Hand-over note after the customer visit

The customer builds the front ends of chip-making tools. They need a wafer handling robot that fetches 300 mm wafers from pods, sets them down in a tool station and brings them back. They will take 400 a year.

**Wafers.** 0.775 mm thick, 130 g. Pod slots have a pitch of 10 mm, with shelf tips 250 mm apart. Only the wafer's edge may be touched, and it must stay held if power or air fails. Place it within 0.2 mm; move 200 an hour.

**Room.** Four load ports at a pitch of 505 mm sit in a wall 540 mm in front of the robot's turning axis, centred on it. Wafer centres lie 200 mm beyond that wall. One tool station lies opposite the middle, at the same distances behind. Above 690 mm from the floor the room is free for 540 mm to front and back and 1,000 mm to either side; below that there are frames. Wafers are handed over at heights from 900 to 1,310 mm.

**Mounting.** The tool's frame offers an upright plane 296 mm in front of the axis. It takes M8 screws at ±45.5 and ±116.5 mm and 8 mm dowels at ±66, all 670 up. Lower down it takes M8 at ±76.5 and ±148, 32 and 83 up, and one dowel at 76.5 to the right (seen from the ports), 57.5 up.

**Supplies.** Our separate servo controller, 200 V class, through one plug. Clean air at 2.5 bar in a 4 mm tube.

**Cleanliness.** ISO class 1 at the wafer.

**Transport.** It travels assembled and is lifted by slings or by two people: at most 80 kg and 400 x 700 x 1,050 mm with its transport gear.

**Our side.** We build precision machinery in small batches. We have no dies or moulds for this job, and assembly is by hand.

**Design reasoning**

**Four ports from one fixed spot**

The outer ports set the arm. Their wafer centres lie 757.5 mm to the side and 740 mm ahead of the axis, and the hand must enter square to the wall. A short arm on a cross track would do it, but the frame offers one fixed bolting place and a track has nothing to stand on. So the arm has to be long.

An arm whose hand is belted to point straight out from the shoulder also fails. At an outer port the wrist lies about 63° off the direction in which the hand must point. Shoulder, elbow and wrist therefore each get their own servo, and with the lift that makes four axes.

I measure the hand from the wrist to the wafer's centre. At 400 mm, the wafer's edge swings at 400 + 150 = 550 and hits the wall. At 300, the wrist must reach √(757.5² + 440²) = 876 mm. At 350 it needs √(757.5² + 390²) = 852 mm, and the wafer turns within 503 mm. Two links of 440 mm give 880. The elbow's end has a radius of 78, so the folded arm turns within 518 mm. Links of 460 would leave 2 mm to the wall.

**Everything between 690 and 900**

The arm must pass over frames at 690 and still hand over a wafer at 900. The lower link starts at 704 with the lift parked, the upper link ends at 851, and the wafer lies at 861.

Upright servos don't fit. The wrist's 30 W servo with its shaft is 74 + 15 = 89 mm tall, in a chamber of 43. That link alone would grow by 46 mm, and I have only 28 to spare at the lowest pick. Motors in the column, driving through concentric shafts, would need two long belts in series to the wrist and would fill the shoulder's bore, which I want for cables. So each arm servo lies along its link on a 1:1 bevel head and drives a short belt and a hollow strain wave reducer of 50:1.

The shoulder gets 0.64 N m x 36/20 x 50 x 0.65 = 37 N m. At an estimated 4 kg m² for the stretched arm, it reaches 200°/s in about 0.4 s.

Both links are A356 sand castings, heat-treated and milled. Each has one chamber open upward and one downward. In the lower link that gives the shoulder's and the elbow's belt a chamber each. At 400 a year a pattern is reasonable, and a die is ruled out. Milled from solid, most of each block would be chips.

**A lift that stays under the arm**

A mast with the arm on its side would stand in the arm's turning circle. I raise a tube out of a low column instead. Two size 20 rails, 656 mm long, carry blocks that take up 152 mm; with 486 mm of travel between the bumpers, 18 mm are left. The working stroke is 470.

A 400 W servo drives a 20 x 10 ball screw through 24:30 belts: 1.27 N m x 1.25 x 0.85 x 2π / 0.01 m = 848 N. About 26 kg rising at half a g needs some 380 N. At 400 mm/s the motor turns at 3,000 rpm. A ball screw runs back under load, so the motor has a spring brake, and two belts run side by side so that either holds the arm.

The stretched arm's moment is about 55 N m, and when it points backward the screw's offset adds 255 N x 0.112 m = 29. Across the blocks' 78 mm pitch that makes 1,080 N at rest, shared by two rails. The 6061 tube, 128 outside and 105 inside, bends little: 55,000 x 513 / (69,000 x 7.2 million) x 1,230 = 0.07 mm at the wafer.

The column is one A356 sand casting. A box of welded or bolted plates would put joints between rails and mounting faces; here both are milled on one piece. Flat and folded 5052 covers, 1.5 mm thick, close it.

**Holding an edge and shedding nothing**

Vacuum cups would touch the wafer's back. An open pocket would hold by gravity alone. I use four PEEK pads with 2° ramps and a pusher that presses the wafer against two backstops. A spring shuts it with about 5.9 N, so it holds 5.9 / 0.13 = 45 m/s² along the blade without power or air. Air opens it: a 10 mm bore with a 5 mm rod at 2.5 bar pulls with 14.7 N against at most 7.6.

The blade is 2 mm alumina, ground to 1.7 under most of the wafer. An aluminium one would droop over three times as far under its own weight. With pads it is 3.45 thick, in a gap of 9.2 between wafers. It is fired first and drilled afterwards, so that its holes keep their places. It is clamped from below with a shim that is ground to level it.

Servos, belts and the joints' bearings lie below the wafer, and lip seals and sponge cords close the arm. The grip's cylinder and small guide sit at the wafer's height, inside the hand. A fan in the column's floor draws air in through the 1.5 mm gap round the tube. The sinking tube displaces 5.1 l/s; the fan moves 18 when free.

**Cables and hard stops**

A 42-contact connector takes every wire from the controller. The harness runs through an energy chain, the lift tube and three hollow joint shafts. Over elbow and wrist it winds in smooth acetal cups.

At shoulder and elbow a pin meets a tongue of annealed 304. The shoulder's peak torque puts 98 / 0.055 = 1.8 kN on it, and 14 mm from the pin, where it is 10 wide and 4 thick, 1,800 x 14 x 6 / (4 x 10²) = 378 MPa. Annealed 304 yields at 205, so the drive alone would bend it, and the elbow's tongue fares the same. Both must be made wider, and the pins' seats worked out for the higher force. In a crash the tongue bends and is changed.

I buy servos, reducers, guides, screw, bearings, belts, cylinder, valve and sensors. Their sizes are those of catalogue classes and must be confirmed on data sheets before ordering.

**Order of assembly**

Small fittings and the cable guard go on the column first, then rails and blocks. The screw, its brackets and the motor are built on the bench and slid in from behind. Carriage and tube follow, then electrics, shoulder reducer, lower link, upper link and hand, with the harness threaded on the way. Motor plates slide to tension the belts. The blade is levelled, the covers close and the encoders are zeroed. Last comes a bolted steel bracket with sling holes, foam against the links and a guard over the blade.

**Check against the brief**

- Ports and station: met. The worst needs 852 of 880 mm, with the elbow at 151° of its 170°.
- Free room: met, 518 mm against 540. The lowest screw heads on the arm pass at 702 mm.
- Handover heights: met, 869 to 1,339 mm, which leaves room for the 6.5 mm pick stroke.
- Pod slots: met on size, 3.45 mm thick and 190 wide. The sagging wafer clears the blade by an estimated 0.5 mm, less while the lift accelerates; to be tested.
- Edge contact: the pads touch only the edge, so it holds if that clearance does; to be tested with it.
- Holding without power or air: met at rest, with the spring's 5.9 N on a wafer that weighs 1.3 N. For a stop from full speed it isn't shown; the acceleration along and across the blade must be worked out.
- Placing within 0.2 mm, 200 wafers an hour, ISO class 1: to be tested.
- Mounting pattern, single plug, 4 mm air tube at 2.5 bar: met. The column's holes lie at the places given, the plug uses 39 of its 42 contacts, and the air pulls with 14.7 N against the spring's 7.6.
- Mass: met. I estimate 63 kg with the bracket; even at 70 each handle carries 343 N. The balance on slings is to be tested.
- Transport size: met, 325 x 629 x 910 mm.

The weak spots are my own trades. To keep the joints low, the harness bends on radii of roughly 10 to 15 mm in places, tighter than I would like; all three joints need a life test. Before that, the radii must be compared with the cables' data sheets, and bends widened or cables thinned where they fall short. The crash stops rest on hand sums and, once widened, need a crash test. Past its stroke, the lift has only 6 mm between sensor and bumper and uses about 4 of them to stop. The suction left while the tube sinks quickly is small, so particles must be counted in that move.

design.py (build123d, millimetres) builds the pieces and their assembly, and ends with product, the parts list, where each made piece names the folder of its shop programs. Its other words: bodies: what moves as one, the first standing still; joins: how the copies of a body hold; joints: a tree, each at 0 in the pose drawn; after: joints that move first; holds_by: the pair that keeps a setting, or hand, or load; loose: taken away before the rest moves; stops: copies that meet at the end of a range; couples: gears, screws, belts and cables; springs: their two ends; order: each copy with the way it comes from, and how far; show: about six seconds of the product at work; stands: false if it is held, hung or bolted down; mounted: what a wall, door or bench holds; comes_out: pulls right out; yearly: how many are made in a year; spec: the ratings, loads, sizes and flows of such a product; drives: what moves each axis; tools: tool points with their payload; unit: two parts of one bought reducer or screw; harnesses: wires and cables with their ends, holds and runs, cut to length. Part 1 of 6:

FILE: design.py
"""Four-axis atmospheric robot for 300 mm wafers, long-reach type, folded in its shipping bracket."""
import functools
import math
from collections import namedtuple

from build123d import *


# The machine's origin lies on the floor under the shoulder axis. A pair is (from, to); x sizes hold for both sides.
UP, DOWN, FRONT, BACK, LEFT, RIGHT = (0, 0, 1), (0, 0, -1), (0, -1, 0), (0, 1, 0), (-1, 0, 0), (1, 0, 0)
SIDES = (-1, 1)
CUT = Mode.SUBTRACT
PITCH = {2: 0.4, 2.5: 0.45, 3: 0.5, 4: 0.7, 5: 0.8, 6: 1, 8: 1.25, 10: 1.5}
CLEAR = {2: 2.4, 2.5: 2.9, 3: 3.4, 4: 4.5, 5: 5.5, 6: 6.6, 8: 9, 10: 11}
COUNTERBORE = {3: 6, 4: 7.5, 5: 9.5, 6: 11}
SLIP, PRESS = 0.04, 0.04  # on the diameter
DRAFT, LEAD_IN = 1, 0.5
SHEET = 1.5


def both(points):
    """Points and their mirror images across x = 0."""
    return [(side * x, *rest) for side in SIDES for x, *rest in points]


def grid(us, vs):
    return [(u, v) for u in us for v in vs]


def shifted(points, by):
    return [(u + by[0], v + by[1]) for u, v in points]


def about(middle, size):
    return (middle - size / 2, middle + size / 2)


def ring(diameter, count, start=0, at=(0, 0)):
    turns = [math.radians(start + 360 * k / count) for k in range(count)]
    return [(at[0] + diameter / 2 * math.cos(t), at[1] + diameter / 2 * math.sin(t)) for t in turns]


# ---------------------------------------------------------------- column
COLUMN_TOP, COLUMN_UNDER = 688.5, 4
HEAD_X, BODY_X, RIB_X = 131, 132, 127
MOUNT_Y, RIB_Y, FRONT_Y, SEAM_Y, SEAT_Y, LAND_Y = -296, -291, -236, -75, -66, -55
HEAD_Z, RIB_Z, SIDE_SEAT_Z = 637, (513, 616), 569
POCKET_X, POCKET_Y, POCKET_Z = (62, 117), -198, (486, 628)
MIDDLE_POCKET_X, MIDDLE_POCKET_Y, MIDDLE_POCKET_Z = 50, -228, 491
PAD_X, PAD_BACK, PAD_TOP, STEP_TOP = (50, 162), -277, 97, 68
FOOT_X, FOOT_TOP = 125, 20
FOOT_BOLTS, FOOT_JACKS, SPOT_FACE, JACK_FACE = both(grid([147], [-125, -212])), both(grid([147], [-87, -255])), (20, 2), (14, 2)
HEAD_BOLTS, HEAD_DOWELS = both(grid([45.5, 116.5], [670])), both([(66, 670)])
PAD_BOLTS, PAD_DOWEL = both(grid([76.5, 148], [32, 83])), (76.5, 57.5)
CAST_EDGE, BLEND, CAST_CORNER, POCKET_R, RIB_R = 3, 3.5, 5, 7, 10
HEAD_CHAMFER, SERVICE_Y = 2, -238
WALL, CORE_R = 7, 8
CHANNEL_X, MOUTH_X, BAY_X, ROOM_BACK, ROOM_Z = 52, 40, (61, 120), -80, (16, 676)
FLOOR_Z = (14, 28)
GRIP_Y, GRIP_Z = (-190, -83), (566, 628)
SERVICE_WINDOW = ((-48, 48), (119, 470))
SIDE_WINDOW = ((-221, -89), (106, 550))
HATCH_WINDOW = ((-44, 44), (-215, ROOM_BACK))  # over the lift's belt and its adjuster
BAY_RIBS, BAY_RIB_H = [84 + 120 * k for k in range(4)], 14  # behind the rails
REAR_PORTS, REAR_PORT_D, REAR_PORT_L, BUSH_SEAT_D = grid([115], [43, 495]), 20, 24, 23.5
FIN_X, FIN_Y, FIN_Z = 124, 34, (340, 510)  # carries the harness past the carriage
TROUGH_X, TROUGH_Y, TROUGH_Z, TROUGH_SCREWS = 108, (-54, 2), (452, 470, 506), grid([-42, -10], [458])  # foot, floor and lip of the cable guard
MOTOR_PORT, MOTOR_PORT_D = (-150, 468), 25

# ---------------------------------------------------------------- covers, handles, connections
SERVICE_X, SERVICE_Z = 62.5, (105, 484)
SERVICE_SCREWS = both(grid([56.5], [138, 295.5, 453]))
SIDE_Y, SIDE_Z = (-235.5, -75), (91, 565)
SIDE_SCREWS = grid([-229, -81], [98, 328, 558])
REAR_CORNER_Y, SPINE_X, SPINE_Y, REAR_Z = 37, 63, (58, 80), (14, 687)
LAND_SCREWS, FLOOR_SCREWS = grid([-62], [115, 295, 475, 655]), grid([-60, 22], [21])
REAR_SCREWS = LAND_SCREWS + FLOOR_SCREWS
SPINE_SCREWS = grid([69], [40, 247, 454, 661])
DECK_Z, SKIRT_Z, SKIRT_PLAY = COLUMN_TOP + SHEET, 674.5, 0.2
SKIRT_X, SKIRT_SCREWS = HEAD_X + 2 * SHEET + SKIRT_PLAY, grid([-45, 24], [679.5])
HATCH = ((-56, 56), (-225, -70))
HATCH_SCREWS = both(grid([50], about(sum(HATCH[1]) / 2, 110)))
HANDLE_Y, HANDLE_Z, HANDLE_T, HANDLE_LIP, HANDLE_EDGE, HANDLE_BOSS_Y = (-202, -77), (596, 656), 19, 7, 3, -206
HANDLE_MID, HANDLE_SINK = -139, 4
HANDLE_SCREWS = grid(about(HANDLE_MID, 82), [642])
SOCKET_AT, SOCKET_W, SOCKET_L, SOCKET_FLANGE, SOCKET_H = (-190, 226), 43, 73, 93, 29  # heavy-duty housing, size 10B
SOCKET_HOLES, SOCKET_CUTOUT = grid(about(0, 32), about(0, 83)), (35, 66)
SOCKET_COLUMNS, SOCKET_ROWS = 6, 7
SOCKET_PINS, SOCKET_EARTH = grid([5 * k - 12.5 for k in range(SOCKET_COLUMNS)], [7 * k - 21 for k in range(SOCKET_ROWS)]), (0, 26)
SOCKET_FLANGE_T, SOCKET_BEHIND, LATCH_PIVOT = 4, 10, 15
INLET_THREAD, INLET_THREAD_L, INLET_Z, INLET_NUT_H = 12, 14, (-17, 9), 6
AIR_AT, EARTH_AT, HOSE_TIE_AT, BAY_TIES = (-120, 200), (-165, 240), (-205, 265), grid([-112], [130, 235])
BATTERY_WINDOW, BATTERY_HATCH = ((-208, -102), (299, 435)), ((-218, -92), (284, 450))
BATTERY_HATCH_SCREWS = grid([-205, -105], [291, 443])
BAY_BOSSES, BAY_BOSS_D = [EARTH_AT, HOSE_TIE_AT, *BAY_TIES], 18
PANEL_X, PANEL_Y, PANEL_Z = BAY_X[0] + 2, (-210, -100), (290, 450)
PANEL_SCREWS = grid([-203, -107], [297, 443])
BOARD_AT, BOARD_SIZE, BOARD_T, STANDOFF = (-155, 398), (80, 70), 1.6, 8
BOARD_HOLES = grid(about(0, 70), about(0, 60))
BOARD_SOCKETS = {"J1": (-18, -18), "J2": (13, -18), "J3": (0, 18), "J4": (32, 0)}  # supply, column, encoders and hand, battery
BATTERY_AT, BATTERY_L, BATTERY_FOOT, BATTERY_HOLES = (-155, 344), 56, 2, grid(about(0, 68), [0])
VALVE_AT, VALVE_HOLES, VALVE_W, VALVE_H, VALVE_SOCKET = (-155, 314), [(-10, 5), (0, -5)], 18, 10, 24
VALVE_FACE, VALVE_SPOOL, VALVE_PORT, PORT_THREAD, FITTING_L, THROTTLE_L = -22, -16, 4.5, 3, 8, 14
SUPPLY_HOSE, GRIP_HOSE, AIR_WAY = 4, 2, 1.5
VALVE_OUTLET, VALVE_EXHAUST = (VALVE_FACE, VALVE_PORT, VALVE_H / 2), (VALVE_SPOOL + 8, -VALVE_W / 2, VALVE_H / 2)
PANEL_STANDOFFS = shifted(BOARD_HOLES, BOARD_AT) + shifted(BATTERY_HOLES, BATTERY_AT) + shifted(VALVE_HOLES, VALVE_AT)
COVER_X, UNIT_X = BODY_X + SHEET, PANEL_X + STANDOFF
FAN_AT, FAN_SIZE, FAN_H, FAN_HUB = (-28, 18), 70, 25, 30  # holds the suction while the sinking lift tube displaces 5 l/s
FAN_HOLES = grid(about(0, 61.5), about(0, 61.5))
GRILLE = [(about(FAN_AT[0] + 11 * (k - 2.5), 8.5), about(FAN_AT[1], length)) for k, length in enumerate((38, 58, 66, 66, 58, 38))]

# ---------------------------------------------------------------- bought drives
# The links are too low for an upright servo: each lies along its link, on a right-angle head that has the flange and the shaft.
# A servo's own flange stands "reach" from that shaft, on the side "way" of y.
Servo = namedtuple("Servo", "square length reach way")
Motor = namedtuple("Motor", "square length pilot pilot_h circle screw shaft shaft_l key_z servo grams name")
ON_HEAD = "with absolute encoder, on a sealed spiral bevel head 1:1"
LIFT_MOTOR = Motor(60, 135, 50, 3, 70, 5, 14, 35, 24, None, 1700, "AC servo motor 200 V 400 W 1.27 N m with 24 V spring brake and absolute encoder")
SHOULDER_MOTOR = Motor(42, 32, 30, 2, 50, 3, 10, 19.5, 11.5, Servo(60, 70, 48, 1), 1200, f"AC servo motor 200 V 200 W 0.64 N m {ON_HEAD}")
ELBOW_MOTOR = Motor(42, 32, 30, 2, 50, 3, 10, 19.5, 10.5, Servo(40, 68.5, 42, -1), 700, f"AC servo motor 200 V 100 W 0.32 N m {ON_HEAD}")
WRIST_MOTOR = Motor(32, 26, 22, 2, 36, 3, 6, 15, 9, Servo(25, 74, 28, 1), 320, f"AC servo motor 200 V 30 W 0.095 N m {ON_HEAD}")
MOTOR_FLANGE, SOCKET_BOSS, SOCKET_PITCH, FLAT = 6, 2, 14, 0.5
MOTOR_SOCKETS = {"power": ("Micro-Fit 2x2", 1, (7.1, 7.1, 6)), "encoder": ("JST GH 6", -1, (9, 4.4, 3)), "brake": ("Micro-Fit 2x1", 0, (4.1, 7.1, 6))}
# DIN 6885 A, by shaft: width and height, depth in the shaft and in the hub, length.
Key = namedtuple("Key", "size shaft_depth hub_depth length")
KEYS = {6: Key(2, 1.2, 1, 8), 10: Key(3, 1.8, 1.4, 12), 12: Key(4, 2.5, 1.8, 16), 14: Key(5, 3, 2.3, 16)}

# z = 0 is the housing's face on the output side; the hollow input shaft runs over "shaft_z", and has M3 threads in its end or else two flats.
Reducer = namedtuple("Reducer", "size d h circle count output output_h output_circle output_count screw shaft bore shaft_z shaft_count seal grams")
SHOULDER_GEAR = Reducer(25, 110, 26, 102, 12, 85, 14, 77, 16, 4, 38, 29, (-22, 36), 6, (92, 4), 2100)
ELBOW_GEAR = Reducer(20, 90, 24, 84, 12, 70, 12, 62, 16, 3, 30, 21, (-39.5, 10), 6, (78, 5), 1380)
WRIST_GEAR = Reducer(14, 70, 20, 64, 8, 50, 9.5, 44, 8, 3, 20, 14, (-36, 8), 0, (58, 4), 490)
GEAR_RATIO, OUTPUT_THREAD, INPUT_THREAD, PULLEY_WEB = 50, 10, 6, 3

# Toothed belts, HTD 5M and 3M: teeth of the motor's and the driven pulley.
Belt = namedtuple("Belt", "pitch length width small large screw count", defaults=[1])
LIFT_BELT = Belt(5, 280, 9, 24, 30, 4, 2)  # side by side: either alone holds the arm on the brake
SHOULDER_BELT = Belt(5, 350, 9, 20, 36, 4)
ELBOW_BELT = Belt(5, 425, 9, 20, 30, 4)
WRIST_BELT = Belt(3, 270, 6, 24, 36, 3)
Tooth = namedtuple("Tooth", "cord depth width tip back flange")
TOOTH = {5: Tooth(0.57, 2.2, 3.2, 0.45, 1.7, 1.5), 3: Tooth(0.38, 1.3, 1.9, 0.25, 1.2, 1)}
BORE_PLAY, BELT_GAP = 0.02, 1


def pulley_d(belt, teeth):
    return teeth * belt.pitch / math.pi - 2 * TOOTH[belt.pitch].cord


def centres(belt):
    free = belt.length - (belt.small + belt.large) * belt.pitch / 2
    step = (belt.large - belt.small) * belt.pitch / math.pi
    return round((free + math.sqrt(free**2 - 2 * step**2)) / 4, 1)


# ---------------------------------------------------------------- lift
STROKE, OVERRUN, LEAD = 470, 8, 10  # the lift is parked on its lower bumpers, one overrun under its working stroke
TRAVEL = STROKE + 2 * OVERRUN
RAIL_X, RAIL_W, RAIL_H, RAIL_Z, RAIL_SEAT = 84, 20, 18, (30, 686), 9.5  # profile rail, size 20
RAIL_HOLES = [RAIL_Z[0] + 28 + 60 * k for k in range(11)]
RAIL_SCREWS = both(grid([RAIL_X], RAIL_HOLES))
RAIL_SHOULDER_X, RAIL_SHOULDER_Y = (RAIL_X + RAIL_W / 2, RAIL_X + RAIL_W / 2 + 6), SEAT_Y + 3
BLOCK_W, BLOCK_H, BLOCK_L, BLOCK_MID, BLOCK_PITCH, BLOCK_THREAD = 44, 30, 74, 115, 78, 7
BLOCK_HOLES = grid(about(0, 32), about(0, 36))
NIPPLE_Y, NIPPLE_THREAD = 24, 5
CARRIAGE_Z = (99, 139)
CARRIAGE_MID, CARRIAGE_H = sum(CARRIAGE_Z) / 2, CARRIAGE_Z[1] - CARRIAGE_Z[0]
SLIDE_T, SLIDE_L = 16, 132
SLIDE_SINK, CARRIAGE_SINK, HOUSING_SINK = 6, 20, 12  # depths of the counterbores
SLIDE_Y = SEAT_Y + BLOCK_H + SLIDE_T
SLIDE_HOLES = [(u, v + end) for end in about(0, BLOCK_PITCH) for u, v in BLOCK_HOLES]
WING_X, WING_HOLES = RAIL_X + BLOCK_W / 2, grid(about(0, 16), about(0, 20))
WING_SCREWS, WING_DOWELS, WING_SEAT_Y = both(shifted(WING_HOLES, (RAIL_X, CARRIAGE_H / 2))), both([(RAIL_X, CARRIAGE_H / 2)]), -2
CARRIAGE_R, CARRIAGE_WINDOW, CARRIAGE_RELIEF_R, BRACKET_RELIEF_R = 65, ((-30, 34), (-22, 40)), 8.5, 6.5
DOWEL_D, DOWEL_L = 5, 16
DOWEL_TIGHT, DOWEL_FREE = DOWEL_D - PRESS / 2, DOWEL_D + SLIP / 2
TUBE_D, TUBE_BORE, TUBE_SEAT, TUBE_TOP, SPIGOT, MILLED_SLIP = 128, 105, 106, 652, 3, 0.2
CARRIAGE_HOLES, TUBE_HOLES = (ring((TUBE_D + TUBE_SEAT) / 2, 8, start) for start in (0, 22.5))
SCREW_Y, SCREW_D, JOURNAL, SCREW_END_D, SCREW_Z = -112, 20, 15, 12, (37, 672)
BEARING_D, BEARING_W, BEARING_SHOULDER, BEARING_FLOAT, BEARING_PROUD = 32, 9, 27, 1, 0.5
NUT_D, NUT_L, NUT_FLANGE, NUT_FLATS, NUT_RELIEF = 36, 55, 10, 44, 5
NUT_HOLES, NUT_NIPPLE = [p for p in ring(47, 8) if abs(p[0]) > 1], (0, -NUT_FLATS / 2, -NUT_FLANGE / 2)
HOUSING_X, HOUSING_Y, HOUSING_Z = 34, (-138, -26), (69, CARRIAGE_Z[0])
HOUSING_SCREWS = both([(25, -35), (9, -46)])
BRACKET_X, BRACKET_FRONT, EAR_X, EAR_T, EAR_HOLE_X = 39, -142, 59, 10, 50
FOOT_BRACKET_Z, DRIVE_BRACKET_Z = (31, 49), (605, 637)
DRIVE_EAR_HOLES, DRIVE_EAR_DOWELS, FOOT_EAR_HOLES = both(grid([EAR_HOLE_X], [7, 25])), both([(EAR_HOLE_X, 16)]), both([(EAR_HOLE_X, 9)])
EAR_SCREWS = shifted(DRIVE_EAR_HOLES, (0, DRIVE_BRACKET_Z[0])) + shifted(FOOT_EAR_HOLES, (0, FOOT_BRACKET_Z[0]))
EAR_DOWELS = shifted(DRIVE_EAR_DOWELS, (0, DRIVE_BRACKET_Z[0]))
BUMPERS, BUMPER_D, BUMPER_STUD, BUMPER_H = both([(24, -78)]), 20, 8, HOUSING_Z[0] - FOOT_BRACKET_Z[1]
RETAINER_D, RETAINER_T, RETAINER_HOLES = 48, 6, ring(41, 4, 45)
LOCKNUT_H = 12
THRUST_TOP = DRIVE_BRACKET_Z[1] + BEARING_PROUD  # the retainer bears on the outer rings alone
SCREW_NECK_Z = THRUST_TOP + LOCKNUT_H + 1
LIFT_PLATE_T, LIFT_PLATE_BACK, LIFT_BELT_Z = 8, -80, DRIVE_BRACKET_Z[1] + LIFT_MOTOR.key_z
LIFT_PLATE_SCREWS = both(grid([32], [-91, -134]))
ADJUSTER_LUG_Y, ADJUSTER_Z = (LIFT_PLATE_BACK + 6, SEAT_Y - 2), 5
LIFT_MOTOR_Y = SCREW_Y - centres(LIFT_BELT)
VANE_X, VANE_Z, VANE_SCREWS = (-WING_X - 10, 8 - WING_X), about(CARRIAGE_MID, 20), grid([4 - WING_X], about(CARRIAGE_MID, 10))
# The vane runs through the home sensor below and the limit sensor above; each trips this far beyond the working stroke.
SENSOR_TRIP = 2
SENSOR_X, SENSOR_Y, SENSOR_W, SENSOR_T, SENSOR_HOLE_Z = -(HEAD_X + BAY_X[1]) / 2, SHEET / 2, 26, 7, 4
SENSORS = {"Home": (VANE_Z[0] + OVERRUN - SENSOR_TRIP, UP), "Limit": (VANE_Z[1] + OVERRUN + STROKE + SENSOR_TRIP, DOWN)}  # beam's level, and way to the stroke
SENSOR_HOLES, SENSOR_FOOT_HOLES, SENSOR_BRACKET_W, SENSOR_BRACKET_T = about(0, 19), (-18, -30), 10, 3
SENSOR_FOOT_SCREWS = [(SENSOR_X, z + way[2] * hole) for z, way in SENSORS.values() for hole in SENSOR_FOOT_HOLES]

# ---------------------------------------------------------------- arm
LINK, SWING = 440, 170
WRIST_MID = 160  # the middle of the wrist's swing, from the folded hand: it works through the stretched pose
ELBOW = (0, -LINK)
SHOULDER_R, ELBOW_R, WRIST_R = 68, 78, 47
LOWER_Z, LOWER_H, LID_T, LID_R = 704, 78, 6, 342
COLLAR_H, COLLAR_R, COLLAR_X = 91, 56, 60
UPPER_Z, UPPER_H, UPPER_X, UPPER_BOSS, KEEL_H, KEEL_Y = 796, 55, 58, 5, 5, 290
LINK_WALL, LINK_FLOOR, HUB_FLOOR, HUB_RIM, UPPER_FLOOR, BOSS_R, BOSS_IN, RIM = 6, 5, 8, 10, 9, 6, 7.5, 2
LOWER_ROOF, UPPER_ROOF, LINK_BLEND, PLATE_COVER_T = LOWER_H - LINK_WALL, 42, 2.5, 3
LINK_EDGE, LID_CHAMFER = 1, 1.5
LOWER_RIBS, UPPER_RIBS = [-130 - 39 * k for k in range(3)], [57 + 60 * k for k in range(5)]  # where the floor's zigzag meets the walls
LINK_RIB_W, LINK_RIB_H, LINK_RIB_STAGGER = 5, 8, 14
CORD_D, CORD_GROOVE_W, CORD_GROOVE_H, COVER_GAP = 1.5, 2, 1, 0.3  # the covers' dust seals; the fan keeps the arm under suction
CAP_Z, RING_TOP, CAP_PILOT, CAP_PILOT_H, CAP_SINK, RING_SINK = 666, 703, 60, 2, 4.5, 5.5
SHOULDER_GEAR_Z, ELBOW_GEAR_Z, WRIST_GEAR_Z = CAP_Z + SHOULDER_GEAR.h, 787, 844
SHOULDER_PLATE_Z, ELBOW_PLATE_Z, WRIST_PLATE_Z = (730, 734), (746, 749), (818, 821)
SHOULDER_BELT_Z, ELBOW_BELT_Z = SHOULDER_PLATE_Z[1] - SHOULDER_MOTOR.key_z, ELBOW_PLATE_Z[0] + ELBOW_MOTOR.key_z
WRIST_BELT_Z = WRIST_PLATE_Z[1] - WRIST_MOTOR.key_z
SHOULDER_MOTOR_Y, ELBOW_MOTOR_Y, WRIST_MOTOR_Y = -centres(SHOULDER_BELT), centres(ELBOW_BELT) - LINK, -centres(WRIST_BELT)
Slots = namedtuple("Slots", "x y screw depth")  # of a motor plate, from the motor's axis
SHOULDER_SLOTS, ELBOW_SLOTS, WRIST_SLOTS = Slots(50, 14, 4, 9), Slots(50, 14, 4, 10), Slots(35, 11, 4, 7.5)
HUB_END, HUB_TAIL, HUB_FACE_D, HUB_BORE, SEAL_STEP, LEDGE_END, PLATE_END = -64, -109, 90, 44, 2, 7, 9
LOWER_PARTITION, UPPER_PARTITION = (-260, -254), (379, 384)
BELLY_END, UPPER_LID_END, KEEL_END = -232, 393, 315  # of the covers' rebates
LOWER_PASS, UPPER_PASS, LOWER_PASS_X, UPPER_PASS_X = -240, 330, 55, 28  # where the lower chambers break through the partitions
STOP_SWING, GROOVE_PLAY, GROOVE_H, STOP_REACH, STOP_BOSS_D = SWING + 2, 1, 4, 3, 20
# A stop block is a tapered tongue on a wide foot: its widths on the pin's circle and at its root, its length between them, and the foot's sizes.
Tongue = namedtuple("Tongue", "tip root length foot_w foot_l screw_x")
Stop = namedtuple("Stop", "y d length tongue")  # a stop pin's place from the joint's axis, its sizes, and the block that lies opposite
SHOULDER_STOP, ELBOW_STOP = Stop(55, 10, 14, Tongue(5, 17, 34, 50, 16, 17)), Stop(49.5, 8, 16, Tongue(3.5, 7.5, 16, 44, 8.5, 14))
WRIST_STOP = Stop(-40, 6, 10, None)
ELBOW_PIN_Z = LOWER_Z + COLLAR_H - STOP_REACH
TONGUE_END, TONGUE_ROOM, FOOT_TAPER, STOP_BLOCK_PLAY = 3, 4.5, 2, 0.15
Quill = namedtuple("Quill", "d bore length circle")
SHOULDER_QUILL, ELBOW_QUILL, WRIST_QUILL = Quill(27, 24, 85, 37), Quill(18, 13, 77, 36), Quill(13, 10, 51, 30)
QUILL_FLANGE_T, QUILL_FLANGE_W, QUILL_PLAY = 2, 9, 0.2
# Over elbow and wrist the harness winds in a smooth cup, which stands on its hub over the output screws' heads; the outlet lies between two x.
Cup = namedtuple("Cup", "d hub under floor h wall corner outlet")
ELBOW_CUP, WRIST_CUP = Cup(100, 52, 4, 6, 42, 4, 4, (-45, -25)), Cup(73, 37, 3.5, 6.5, 13.7, 2, 1, (-42, -25))
OUTLET_H, LINER_T = 13, 0.5
CUP_Z, DRUM_Z = UPPER_Z + UPPER_FLOOR, UPPER_Z + UPPER_FLOOR + ELBOW_CUP.floor + 1
DRUM_D, DRUM_BOWL, DRUM_FLOOR, DRUM_H, DRUM_HEAD_D, POST_X, POST_TOP = 40, 34, 10, 17, 54, (16, 25), 32  # the head of the elbow's hollow shaft
BRIDGE_Z, BRIDGE_SCREWS, BRIDGE_SPACER_D, QUILL_FLAT = (738, 741), both([(45, -35)]), 8, 7.8
BRIDGE_SPACER_L = LOWER_Z + LOWER_ROOF - BRIDGE_Z[1]
CIRCLIP_BORE, CIRCLIP_D, CIRCLIP_T, CIRCLIP_GROOVE = 17, 22, 1.2, 1.3  # DIN 471 for a shaft of 18
INDEX_X, INDEX_SIZE, INDEX_HOLES = 68, (12, 36), about(0, 28)


def lower_edge(y):
    """x of a cover screw beside the lower link's edge."""
    return round(SHOULDER_R - (ELBOW_R - SHOULDER_R) * y / LINK - BOSS_IN, 1)


def upper_edge(y):
    return round(WRIST_R + (UPPER_X - WRIST_R) * (LINK - y) / (LINK + math.sqrt(ELBOW_R**2 - UPPER_X**2)) - BOSS_IN, 1)


LID_SCREWS = both([(lower_edge(y), y) for y in (-45, -169, -290)])
BELLY_SCREWS = both([(lower_edge(y), y) for y in (sum(LOWER_PARTITION) / 2, -365, -LINK)]) + [(0, BOSS_IN - LINK - ELBOW_R)]
UPPER_LID_SCREWS = both([(upper_edge(y), y) for y in (-32, 90, 205, 315)])
KEEL_SCREWS = both([(upper_edge(400), 400)]) + ring(2 * WRIST_R - 11, 4, 45, (0, LINK))[:2]
UPPER_LID_END_SCREWS, KEEL_END_SCREWS = both([(30, UPPER_LID_END - 5.5)]), both([(40, KEEL_END + 5)])  # in solid metal

# ---------------------------------------------------------------- hand
HAND_Z, HAND_BOSS, HAND_H, HAND_FRONT = 852, 3, 23, -176
HAND_FLOOR, HAND_WALL, HAND_LID_T, BULKHEAD_Y = 6, 4, 2.5, -142  # the blade is screwed under the bulkhead
HAND_LID_SCREWS = both(grid([41], [-30, -161])) + [(0, 41)]
WAFER_Y, POCKET_D = -350, 305  # a SEMI M1 wafer of 300 lands on the ramps up to 2.5 off its place, and is pushed 3 on to the backstops
BLADE_T, BLADE_ROOT, BLADE_X, CLAMP_T = 2, -146, 42, HAND_FLOOR - HAND_BOSS
FORK_T, FORK_Y, SHIM_T = 1.7, -240, 1  # the fork is ground thinner under the wafer, which sags between its pads
BLADE_EDGE = [(BLADE_X, BLADE_ROOT, 3), (BLADE_X, -190, 10), (48, -205, 10), (52, -260, 100), (92, -420, 100), (95, -491, 6), (73, -491, 6),
              (38, -400, 40), (38, -350, 20), (18, -325, 20), (16, -296, 14)]
BLADE_SCREWS, BLADE_DOWELS = both(grid([35], [-153, -169])), both([(13, -168)])
TIP_PAD_X, HEEL_PAD_X, PAD_W, PAD_SEAT, PAD_H, PEG_D, PEGS = 84, 36, 12, 0.65, 1.45, 3, (-4, 3)
PAD_BACK_Y, RAMP_L, RAMP_DROP, HEEL_RISE = 6, 8, 0.25, 0.15  # y = 0 is the pocket's edge; the gripped wafer lies down the heel's ramps, which stand higher
JAW_LEAN = 8  # degrees that backstops and fingers lean over the wafer's edge
JAW_SLOPE = math.tan(math.radians(JAW_LEAN))
TIP_PROFILE = shifted([((PAD_SEAT - PAD_H) * JAW_SLOPE, PAD_H), (0, PAD_SEAT), (-RAMP_L, PAD_SEAT - RAMP_DROP)], (0, BLADE_T - FORK_T))
HEEL_PROFILE = [(2, PAD_H), (0, PAD_SEAT + HEEL_RISE), (-RAMP_L, PAD_SEAT + HEEL_RISE - RAMP_DROP)]
# The gripper stands as it does without air or wafer: its spring holds the pusher on the stop screw.
GRIP_STROKE, FINGER_X, FINGER_Y, FINGER_D, FINGER_NECK = 8, 10, -196, 18, 6
GUIDE_Y, GUIDE_H, GUIDE_RAIL_Y, GUIDE_RAIL_HOLES = -125, 8, (-141, -101), (-136, -121, -106)  # miniature rail, size 7
GUIDE_HOLES, GUIDE_THREAD, GUIDE_RAIL, GUIDE_RAIL_SEAT, GUIDE_L = grid(about(0, 12), about(0, 8)), 3, (7, 4.8), 2.5, 22.5
FINGER_STEP, FINGER_L, FINGER_THREAD = GUIDE_H - BLADE_T - PAD_H, GUIDE_H - BLADE_T - 0.3, 2
PUSHER_T, PUSHER_X, PUSHER_BACK, PUSHER_WAY_X, PUSHER_WAY_Z = 4, 9, -117, 5, HAND_FLOOR + GUIDE_H - 0.5
PUSHER_BAR_Y, PUSHER_BAR_Z, STOP_SCREW_X, STOP_SCREW_L = (-137, -132), -6, 14, 16
SPRING_D, SPRING_WIRE = 7, 0.6
CYLINDER_X, CYLINDER_Y, CYLINDER_PORT_Y, CYLINDER_W, CYLINDER_H, CYLINDER_SEAT = -27, (-110, -78), -72, 24, 13.5, 9
ROD_Z, ROD_D, ROD_IN, CYLINDER_HOLES = 7, 5, 26, both([(8.5, -104)])
CYLINDER_SCREWS, PISTON_SENSOR_L = shifted(CYLINDER_HOLES, (CYLINDER_X, 0)), 16
PISTON_SENSORS = [(CYLINDER_W / 2 + 1.5, sum(CYLINDER_Y) / 2 + 3 * side - 3, ROD_Z - 2.2 * side) for side in SIDES]  # gripped, released
EYE_AT, EYE_W, EYE_T = (24, -213), 4, 1.8  # the sensor's tongue lies in a slot of the blade, and looks up at the wafer's back
EYE_BODY_W, EYE_BODY_Y, EYE_BODY_H, EYE_HOLES = 10, (-141, -125), 5, grid([0], [-137, -129])
EYE_SCREWS = shifted(EYE_HOLES, (EYE_AT[0], 0))
HAND_BOARD_AT, HAND_BOARD_SIZE, HAND_BOARD_HOLES, POST_D, POST_H = (28, -78), (22, 50), [(-6, -21), (6, 21)], 5, 2
HAND_BOARD_SCREWS = shifted(HAND_BOARD_HOLES, HAND_BOARD_AT)
HAND_EARTH_AT, HAND_TIE_AT, HAND_POST_D = (5, -72), (-30, -44), 10
HAND_SOCKETS = {"J1": (-4, 19.5), "J2": (4, -19.5)}  # arm, sensors
FLOOR = HAND_Z + HAND_FLOOR
BLADE_TOP, PUSHER_Z = FLOOR + BLADE_T, FLOOR + GUIDE_H

# ---------------------------------------------------------------- harness
# The cable chain hangs in a U from the column's fin to the bracket in the carriage.
CHAIN_R, CHAIN_H, CHAIN_W, CHAIN_WALL, CHAIN_END, CHAIN_HOLE = 48, 22, 26, 3, 30, 22
CHAIN_Y, CHAIN_Z, CHAIN_BEND_LINKS, CHAIN_LEG_LINKS = 20, 92, 6, 10
CHAIN_PITCH = 2 * CHAIN_R * math.sin(math.pi / 2 / CHAIN_BEND_LINKS)
CHAIN_X, CHAIN_TOP, CHAIN_HOLES = FIN_X - CHAIN_H / 2 - CHAIN_R, CHAIN_Z + CHAIN_LEG_LINKS * CHAIN_PITCH, about(0, 9)
FIXED_END_SCREWS, MOVING_END_SCREWS = (shifted(grid(CHAIN_HOLES, [CHAIN_HOLE]), (CHAIN_Y, z)) for z in (CHAIN_TOP, CHAIN_Z))
HANGER_X, HANGER_T, HANGER_H, MOUNT_H, MOUNT_FLOOR, TIE_BOSS = FIN_X - 2 * CHAIN_R, 3, 46, 6, 1.5, 5
HANGER_SCREWS = grid([43], about(CHAIN_Y, 10))
CARRIAGE_EARTH_AT, FIN_EARTHS, EARTH_LUG_T = (-14, 47), grid([-14], [440, 422]), 1
LINK_EARTHS = {"Lower link": [(44, y, LOWER_Z + LINK_FLOOR + TIE_BOSS) for y in (-163, -175)],  # the bond comes to one screw, and goes on from the other
               "Upper link": [(-19, y, UPPER_Z + UPPER_FLOOR) for y in (-142, -130)]}
TRUNK_D, ELBOW_BUNDLE, WRIST_BUNDLE = 14, 8.5, 4.5  # the bundles that cross shoulder, elbow and wrist, in their braid
LAND_TIES = {f"land {k}": z for k, z in enumerate((55, 150, 290, 430, 570), 1)}
Tie = namedtuple("Tie", "host body seat out along bundle")
TIES = {
    "hose": Tie("Column", "frame", (PANEL_X, *HOSE_TIE_AT), RIGHT, UP, SUPPLY_HOSE),
    "bay high": Tie("Column", "frame", (PANEL_X, *BAY_TIES[1]), RIGHT, DOWN, 3),
    "bay low": Tie("Column", "frame", (PANEL_X, *BAY_TIES[0]), RIGHT, DOWN, 3),
    "fin back": Tie("Column", "frame", (FIN_X, CHAIN_Y, 430), LEFT, DOWN, TRUNK_D),
    "loop fixed": Tie("Column", "frame", (FIN_X, CHAIN_Y, 382), LEFT, DOWN, TRUNK_D),
    "floor port": Tie("Column", "frame", (114, -40, FLOOR_Z[1]), UP, BACK, 3),
    "floor right": Tie("Column", "frame", (70, -10, FLOOR_Z[1]), UP, LEFT, 3),
    "floor middle": Tie("Column", "frame", (10, -30, FLOOR_Z[1]), UP, LEFT, 3),
    "floor left": Tie("Column", "frame", (-104, -12, FLOOR_Z[1]), UP, LEFT, 3),
    **{place: Tie("Column", "frame", (SENSOR_X, LAND_Y, z), BACK, UP, 3) for place, z in LAND_TIES.items()},
    "loop moving": Tie("Cable bracket", "carriage", (HANGER_X, CHAIN_Y, 134), LEFT, DOWN, TRUNK_D),
    "shoulder": Tie("Shoulder motor plate", "lower link", (SHOULDER_SLOTS.x, SHOULDER_MOTOR_Y, SHOULDER_PLATE_Z[1]), UP, FRONT, TRUNK_D),
    "elbow motor": Tie("Elbow motor plate", "lower link", (29, ELBOW_MOTOR_Y, ELBOW_PLATE_Z[0]), DOWN, FRONT, 7.5),
    "elbow": Tie("Elbow motor plate", "lower link", (40, ELBOW_MOTOR_Y, ELBOW_PLATE_Z[0]), DOWN, FRONT, ELBOW_BUNDLE),
    "drum": Tie("Elbow hollow shaft", "lower link", (POST_X[1], -LINK, DRUM_Z + POST_TOP - 6), RIGHT, FRONT, ELBOW_BUNDLE),
    "cup": Tie("Upper link", "upper link", (-36, -372, UPPER_Z + UPPER_FLOOR + TIE_BOSS), UP, BACK, ELBOW_BUNDLE),
    "upper link": Tie("Upper link", "upper link", (0, -270, UPPER_Z + UPPER_FLOOR + TIE_BOSS), UP, BACK, ELBOW_BUNDLE),
    "wrist motor": Tie("Upper link", "upper link", (24, -180, UPPER_Z + UPPER_FLOOR + TIE_BOSS), UP, BACK, WRIST_BUNDLE),
    "wrist": Tie("Wrist motor plate", "upper link", (22, WRIST_MOTOR_Y, WRIST_PLATE_Z[0]), DOWN, BACK, WRIST_BUNDLE),
    "hand tie": Tie("Hand case", "hand", (*HAND_TIE_AT, FLOOR + POST_H), UP, FRONT, WRIST_BUNDLE),
}

# ---------------------------------------------------------------- shipping bracket
LEG_T, LEG_X, LEG_Y, LEG_Z, LEG_LIP_Z, LEG_TOP_X = 3, (92, 134), (-298, -68), (695, 903), 754, 66
GUSSET_X = (124, 100)
SLING_HOLES, SLING_D = grid([-276, -148], [736]), 12
LEG_MID, LEG_L = sum(LEG_Y) / 2, LEG_Y[1] - LEG_Y[0]
LEG_SCREW_Y = about(LEG_MID, 166)
TRANSIT_SCREWS, DECK_SCREWS, GUARD_SCREWS = (both(grid([x], LEG_SCREW_Y)) for x in (115, 80, 77))
GUARD_T, GUARD_X, GUARD_Y, GUARD_Z = 2, 110, (-500, -64), 846
NOSE_X, NOSE_Y, NOSE_Z, NOSE_FRONT, NOSE_FRONT_X, NOSE_FRONT_Z = 112.5, (-543, -453), 843, -549, 101, 857
NOSE_SCREWS = both([(60, -477)])
CUSHION_Y, CUSHION_T, CUSHION_X = -170, 20, (70, 49, 45)  # 2 into lower link, upper link and hand


# ================================================================ sketches and features
def outline(corners):
    """A polygon through (u, v) or (u, v, radius)."""
    with BuildSketch() as sketch:
        with BuildLine():
            Polyline(*[c[:2] for c in corners], close=True)
        make_face()
        for u, v, radius in (c for c in corners if len(c) == 3 and c[2]):
            fillet(sketch.vertices().sort_by_distance((u, v, 0))[0], radius)
    return sketch.sketch if sketch.face().normal_at().Z > 0 else Sketch([-sketch.face()])


def symmetric(corners):
    """An outline from its right half."""
    return outline([*corners, *[(-u, *rest) for u, *rest in reversed(corners)]])


def rect(us, vs, radius=0):
    return outline([(us[0], vs[0], radius), (us[1], vs[0], radius), (us[1], vs[1], radius), (us[0], vs[1], radius)])


def disc(diameter, at=(0, 0), bore=0):
    with BuildSketch() as sketch, Locations(at):
        Circle(diameter / 2)
        if bore:
            Circle(bore / 2, mode=CUT)
    return sketch.sketch


def folded(line, thickness):
    """The section of a sheet along its middle line, bent at an inside radius of one thickness."""
    points = [Vector(*p) for p in line]
    runs = [(b - a).normalized() for a, b in zip(points, points[1:])]
    faces = {1: [], -1: []}
    for point, before, after in zip(points, runs[:1] + runs, runs + runs[-1:]):
        mitre = Vector(-before.Y - after.Y, before.X + after.X) / (1 + before.dot(after))
        turn = before.cross(after).Z
        for side, face in faces.items():
            corner = point + mitre * (side * thickness / 2)
            face.append((corner.X, corner.Y, 0 if abs(turn) < 1e-6 else thickness * (1 if turn * side > 0 else 2)))
    return outline(faces[1] + faces[-1][::-1])


def lobe(radius, far_radius, length):
    """Two circles, at the origin and at y = -length, joined by their tangents."""
    sine = (far_radius - radius) / length
    cosine = math.sqrt(1 - sine**2)
    near, far = both([(radius * cosine, radius * sine)]), both([(far_radius * cosine, far_radius * sine - length)])
    with BuildSketch() as sketch:
        with BuildLine():
            ThreePointArc(near[1], (0, radius), near[0])
            Line(near[0], far[0])
            ThreePointArc(far[0], (0, -length - far_radius), far[1])
            Line(far[1], near[1])
        make_face()
    return sketch.sketch


def span(half):
    return (-half, half)


def sided(side, xs):
    return tuple(sorted(side * x for x in xs))


def on(axis, level, points):
    """Points (u, v) on the plane square to an axis: (y, z) for x, (x, z) for y, (x, y) for z."""
    return [{"x": (level, u, v), "y": (u, level, v), "z": (u, v, level)}[axis] for u, v in points]


def prism(sketch, axis, start, end, mode=Mode.ADD, draft=0):
    """Extrudes a sketch along an axis; with draft it narrows toward the end."""
    plane = {"x": Plane.YZ.offset(start), "y": Plane.XZ.offset(-start), "z": Plane.XY.offset(start)}[axis]
    way = Vector(on(axis, end - start, [(0, 0)])[0]).normalized()
    profile = plane * sketch
    body = extrude(profile, abs(end - start), dir=way, mode=Mode.PRIVATE if draft else mode)
    if draft:
        walls = [face for face in body.faces() if abs(face.normal_at().dot(way)) < 0.5]
        add(body.solid().draft(walls, Plane(plane.origin, z_dir=way), draft), mode=mode)


def drill(points, way, diameter, depth):
    with Locations(*[Plane(point, z_dir=way) for point in points]):
        Cylinder(diameter / 2, depth, align=(Align.CENTER, Align.CENTER, Align.MIN), mode=CUT)


def tap(points, way, size, depth):
    """Blind threads, with the core drilled three pitches deeper."""
    drill(points, way, size, depth)
    drill(points, way, size - PITCH[size], depth + 3 * PITCH[size])


def seat(point, way, diameter, depth):
    """A bore that fits, with its lead-in."""
    drill([point], way, diameter, depth)
    with Locations(Plane(point, z_dir=way)):
        Cone(diameter / 2 + LEAD_IN, diameter / 2, LEAD_IN, align=(Align.CENTER, Align.CENTER, Align.MIN), mode=CUT)


def counterbore(points, way, size, depth, head_depth):
    drill(points, way, CLEAR[size], depth)
    drill(points, way, COUNTERBORE[size], head_depth)


def countersink(points, way, size, depth):
    """For ISO 10642 heads."""
    drill(points, way, CLEAR[size], depth)
    with Locations(*[Plane(point, z_dir=way) for point in points]):
        Cone(1.12 * size, size / 2, 0.62 * size, align=(Align.CENTER, Align.CENTER, Align.MIN), mode=CUT)


def edges_within(part, xs, ys, zs):
    """The edges whose middles lie in a box."""
    return part.edges().filter_by(lambda edge: all(low - 0.01 <= v <= high + 0.01 for v, (low, high) in zip(edge.center(), (xs, ys, zs))))


def edges_at(part, xs, ys, zs):
    """The same, on the plane of each x."""
    return [edge for x in xs for edge in edges_within(part, (x, x), ys, zs)]


def is_sharp(part, edge):
    one, other = (face.normal_at(edge @ 0.5) for face in part.faces() if edge in face.edges())
    return one.dot(other) < 0.9


def turned(profile):
    """Revolves (radius, z) about z."""
    revolve(Plane.XZ * outline(profile), Axis.Z)


def tie_seats(host, out):
    return [tie.seat for tie in TIES.values() if (tie.host, tie.out) == (host, out)]


def tie_holes(host, origin, depth, cut=drill):
    """M3 for the tie mounts on a piece whose origin lies at that point of the machine."""
    for tie in (tie for tie in TIES.values() if tie.host == host):
        cut([Vector(tie.seat) - Vector(origin)], -Vector(tie.out), 3, depth)


def earth_holes(link, origin):
    tap([Vector(point) - Vector(origin) for point in LINK_EARTHS[link]], DOWN, 4, 6)


def lean(length):
    """How far a drafted wall leans over that length."""
    return length * math.tan(math.radians(DRAFT))


def sleeve(diameter, bore, height):
    with BuildPart() as part:
        prism(disc(diameter, bore=bore), "z", 0, height)
    return part.part


# ================================================================ column
def rear_line(inset=0.0):
    """The middle line of the right rear cover in plan, or a line inside it."""
    x, spine = HEAD_X + SHEET / 2 - inset, SPINE_X - 1.5 * SHEET - inset
    return [(x, SEAM_Y + 0.5), (x, REAR_CORNER_Y - inset), (spine, SPINE_Y[0] - inset), (spine, SPINE_Y[1] - 3.5)]


def floor_plan():
    _, corner, root, tip = rear_line(2)
    return symmetric([(HEAD_X, SEAM_Y), (HEAD_X, corner[1]), (*root, 6), (tip[0] - 1, tip[1], 4)])


def fin_outline():
    return outline([(LAND_Y, FIN_Z[0] - 10), (FIN_Y, FIN_Z[0], 10), (FIN_Y, FIN_Z[1], 10), (LAND_Y, FIN_Z[1] + 10)])


def service_pad():
    return rect(span(SERVICE_X + SHEET), (SERVICE_Z[0] - SHEET, SERVICE_Z[1] + SHEET), 7.5)


def flank_outline():
    """The seat of a side cover and, above it, of a handle."""
    return outline([(FRONT_Y, COLUMN_UNDER), (SEAM_Y, COLUMN_UNDER), (SEAM_Y, HANDLE_Z[1]), (HANDLE_BOSS_Y, HANDLE_Z[1]),
                    (HANDLE_BOSS_Y, SIDE_SEAT_Z, CAST_CORNER), (FRONT_Y, SIDE_SEAT_Z, CAST_CORNER)])


def foot_recess(side):
    """The room over a runner, behind the mounting pad."""
    with BuildPart() as part:
        prism(rect(sided(side, (BODY_X, 2 * PAD_X[1])), (PAD_BACK, 0), CAST_CORNER), "z", FOOT_TOP, 2 * PAD_TOP)
        fillet(part.edges().group_by(Axis.Z)[0], BLEND)
    return part.part


def column_foot():
    """Two mounting pads with their shelves, the step between them, and two runners."""
    depth = SEAM_Y - MOUNT_Y
    with BuildPart() as part:
        prism(rect(span(PAD_X[1]), (MOUNT_Y, SEAM_Y)), "z", 0, PAD_TOP + 2 * lean(depth))
        above = [(PAD_X[0], -PAD_TOP), (PAD_X[0], PAD_TOP, CAST_CORNER), (2 * PAD_X[1], PAD_TOP), (2 * PAD_X[1], 2 * PAD_TOP)]
        prism(symmetric(above), "y", MOUNT_Y, SEAM_Y, CUT, DRAFT)
        fillet(edges_at(part, span(PAD_X[1]), (MOUNT_Y + 1, SEAM_Y - 1), (PAD_TOP, 2 * PAD_TOP)), CAST_CORNER)
        for side in SIDES:
            add(foot_recess(side), mode=CUT)
            fillet(part.edges(Select.NEW).filter_by_position(Axis.Y, MOUNT_Y, SEAM_Y - 1), CAST_EDGE)
        prism(outline([(RIB_Y, 0), (SEAM_Y, 0), (SEAM_Y, STEP_TOP + lean(depth)), (RIB_Y, STEP_TOP, CAST_CORNER)]), "x", *span(FOOT_X))
        fillet(edges_within(part, span(PAD_X[0]), (RIB_Y, SEAM_Y - 1), (1, STEP_TOP + lean(depth))).filter_by(Axis.X, reverse=True), BLEND)
        prism(rect(span(FOOT_X), (-FOOT_TOP, COLUMN_UNDER), BLEND), "y", MOUNT_Y, SEAM_Y, CUT)
    return part.part


def column_neck():
    """Carries the head; its slope runs on into the trunk."""
    root_y, root_z = 2 * FRONT_Y - RIB_Y, 2 * RIB_Z[0] - RIB_Z[1]
    with BuildPart() as part:
        prism(outline([(root_y, root_z), (root_y, HANDLE_Z[1]), (RIB_Y, HANDLE_Z[1]), (RIB_Y, RIB_Z[1], RIB_R)]), "x", *span(RIB_X))
        fillet(edges_at(part, span(RIB_X), (RIB_Y, FRONT_Y + 1), (root_z, HEAD_Z + 1)), CAST_EDGE)
    return part.part

@functools.cache
def column_body():
    """The casting's outside. It parts at SEAM_Y; cores form its flanks, top and underside."""
    pockets = [(span(MIDDLE_POCKET_X), MIDDLE_POCKET_Y, MIDDLE_POCKET_Z), *[(sided(side, POCKET_X), POCKET_Y, POCKET_Z[0]) for side in SIDES]]
    with BuildPart() as part:
        # trunk, head and neck
        prism(flank_outline(), "x", *span(BODY_X))
        prism(rect(span(HEAD_X), (HEAD_Z, COLUMN_TOP)), "y", MOUNT_Y, SEAM_Y)
        add(column_neck())
        fillet(part.edges(Select.NEW), BLEND)
        # three pockets leave four ribs
        for xs, floor, sill in pockets:
            prism(rect(xs, (sill, POCKET_Z[1]), POCKET_R), "y", RIB_Y, floor, CUT, DRAFT)
            fillet([edge for edge in part.edges(Select.LAST) if edge.bounding_box().max.Y < FRONT_Y + 1], CAST_EDGE)
            fillet(edges_within(part, xs, (floor, floor), POCKET_Z), BLEND)
        prism(service_pad(), "y", FRONT_Y, SERVICE_Y, draft=DRAFT)
        add(column_foot())
        fillet(edges_within(part, span(BODY_X - CAST_EDGE), (FRONT_Y, FRONT_Y), (STEP_TOP, PAD_TOP + CAST_EDGE)), CAST_EDGE)
        # rear wall with the rails' shoulders and the covers' lands, floor, and the harness's fin
        inner, outer = RAIL_SHOULDER_X
        wall = [(HEAD_X, SEAM_Y), (HEAD_X, LAND_Y), (BAY_X[1], LAND_Y), (BAY_X[1], SEAT_Y),
                (outer, SEAT_Y), (outer, RAIL_SHOULDER_Y), (inner, RAIL_SHOULDER_Y), (inner, SEAT_Y)]
        prism(symmetric(wall), "z", FLOOR_Z[1], COLUMN_TOP)
        chamfer(edges_at(part, span(HEAD_X), (MOUNT_Y, LAND_Y), (COLUMN_TOP, COLUMN_TOP)), HEAD_CHAMFER)
        prism(floor_plan(), "z", *FLOOR_Z)
        prism(outline([(SEAM_Y, FLOOR_Z[0]), (SPINE_Y[1], FLOOR_Z[0]), (SPINE_Y[1], FLOOR_Z[0] + lean(SPINE_Y[1] - SEAM_Y))]), "x", *span(HEAD_X), CUT)
        prism(fin_outline(), "x", FIN_X, HEAD_X)
    return part.part


# The cored rooms; "beyond" runs their openings on past the finished faces.
def channel_room(beyond=0):
    """Holds the lift's screw and motor; open to the rails, the service cover and the belt hatch."""
    with BuildPart() as part:
        prism(rect(span(CHANNEL_X), (FRONT_Y + WALL, ROOM_BACK), CORE_R), "z", ROOM_Z[0], POCKET_Z[0] - WALL)
        fillet(part.edges().group_by(Axis.Z)[0], BLEND)
        prism(rect(span(CHANNEL_X), (MIDDLE_POCKET_Y + WALL, ROOM_BACK), CORE_R), "z", POCKET_Z[0] - WALL, ROOM_Z[1])
        prism(rect(span(MOUTH_X), (FLOOR_Z[1], ROOM_Z[1]), 3), "y", ROOM_BACK, SEAT_Y + beyond)
        prism(rect(*SERVICE_WINDOW, CORE_R), "y", SERVICE_Y - beyond, FRONT_Y + WALL + CORE_R)
        prism(rect(*HATCH_WINDOW, CORE_R), "z", ROOM_Z[1], COLUMN_TOP + beyond)
    return part.part


def bay_room(side, beyond=0):
    """A side bay with its window and the ribs behind the rail."""
    (front, back), (sill, lintel) = SIDE_WINDOW
    bay, step = sided(side, BAY_X), (GRIP_Y[0] + 10, POCKET_Z[0] - 18)
    window = [(front, sill), (back, sill), (back, lintel), (step[0], lintel), step, (front, step[1])]
    with BuildPart() as part:
        prism(rect(bay, (FRONT_Y + WALL, ROOM_BACK), CORE_R), "z", ROOM_Z[0], POCKET_Z[0] - WALL)
        prism(rect(bay, (GRIP_Y[0], ROOM_BACK), CORE_R), "z", POCKET_Z[0] - WALL, GRIP_Z[0] - WALL)
        fillet(part.edges().group_by(Axis.Z)[0] + part.edges().group_by(Axis.Z)[-1], BLEND)
        for z in BAY_RIBS:
            low, high = about(z, WALL)
            prism(outline([(ROOM_BACK, low), (ROOM_BACK, high), (ROOM_BACK - BAY_RIB_H, high, 3), (ROOM_BACK - BAY_RIB_H, low, 3)]), "x", *bay, CUT)
        prism(outline([(*corner, CORE_R) for corner in window]), "x", side * BAY_X[1], side * (BODY_X + beyond))
    return part.part


def hand_hole(side, beyond=0):
    with BuildPart() as part:
        prism(rect(GRIP_Y, GRIP_Z, 6), "x", side * (BODY_X + beyond), side * BAY_X[0], draft=DRAFT)
        fillet(part.edges().group_by(Axis.X)[0 if side > 0 else -1], BLEND)
    return part.part


def lightening(plans, face, floors, radius=3):
    """Cast pockets, from a face along z."""
    with BuildPart() as part:
        for plan, floor in zip(plans, floors):
            prism(plan, "z", face, floor, draft=DRAFT)
        fillet([edge for edge in part.edges() if min(abs(edge.center().Z - floor) for floor in floors) < 0.01], radius)
    return part.part


def head_rooms(beyond=0):
    """The outer two run round the lugs of the rear transit screws."""
    inner, outer, lug_x, lug_y = BAY_X[0], 112, 73, about(LEG_SCREW_Y[1], 17)
    plan = [(inner, -256, CORE_R), (outer, -256, CORE_R), (outer, lug_y[0], CORE_R), (lug_x, lug_y[0], 6), (lug_x, lug_y[1], 6),
            (outer, lug_y[1], 5), (outer, ROOM_BACK, 5), (inner, ROOM_BACK, CORE_R)]
    plans = [outline([(side * x, *rest) for x, *rest in plan]) for side in SIDES] + [rect(span(CHANNEL_X), (-274, -232), CORE_R)]
    return lightening(plans, COLUMN_TOP + beyond, [HEAD_Z] * 3)


def foot_rooms(beyond=0):
    plans = [rect(sided(side, (58, 122)), (-275, FRONT_Y), CORE_R) for side in SIDES] + [rect(span(42), (RIB_Y + WALL, FRONT_Y), CORE_R)]
    return lightening(plans, COLUMN_UNDER - beyond, [PAD_TOP - WALL, PAD_TOP - WALL, STEP_TOP - WALL])


def bay_pads():
    """Seats of the electrics panel, the earth screw and the tie mounts."""
    return [rect(PANEL_Y, PANEL_Z, 4), *[disc(BAY_BOSS_D, at) for at in BAY_BOSSES]]
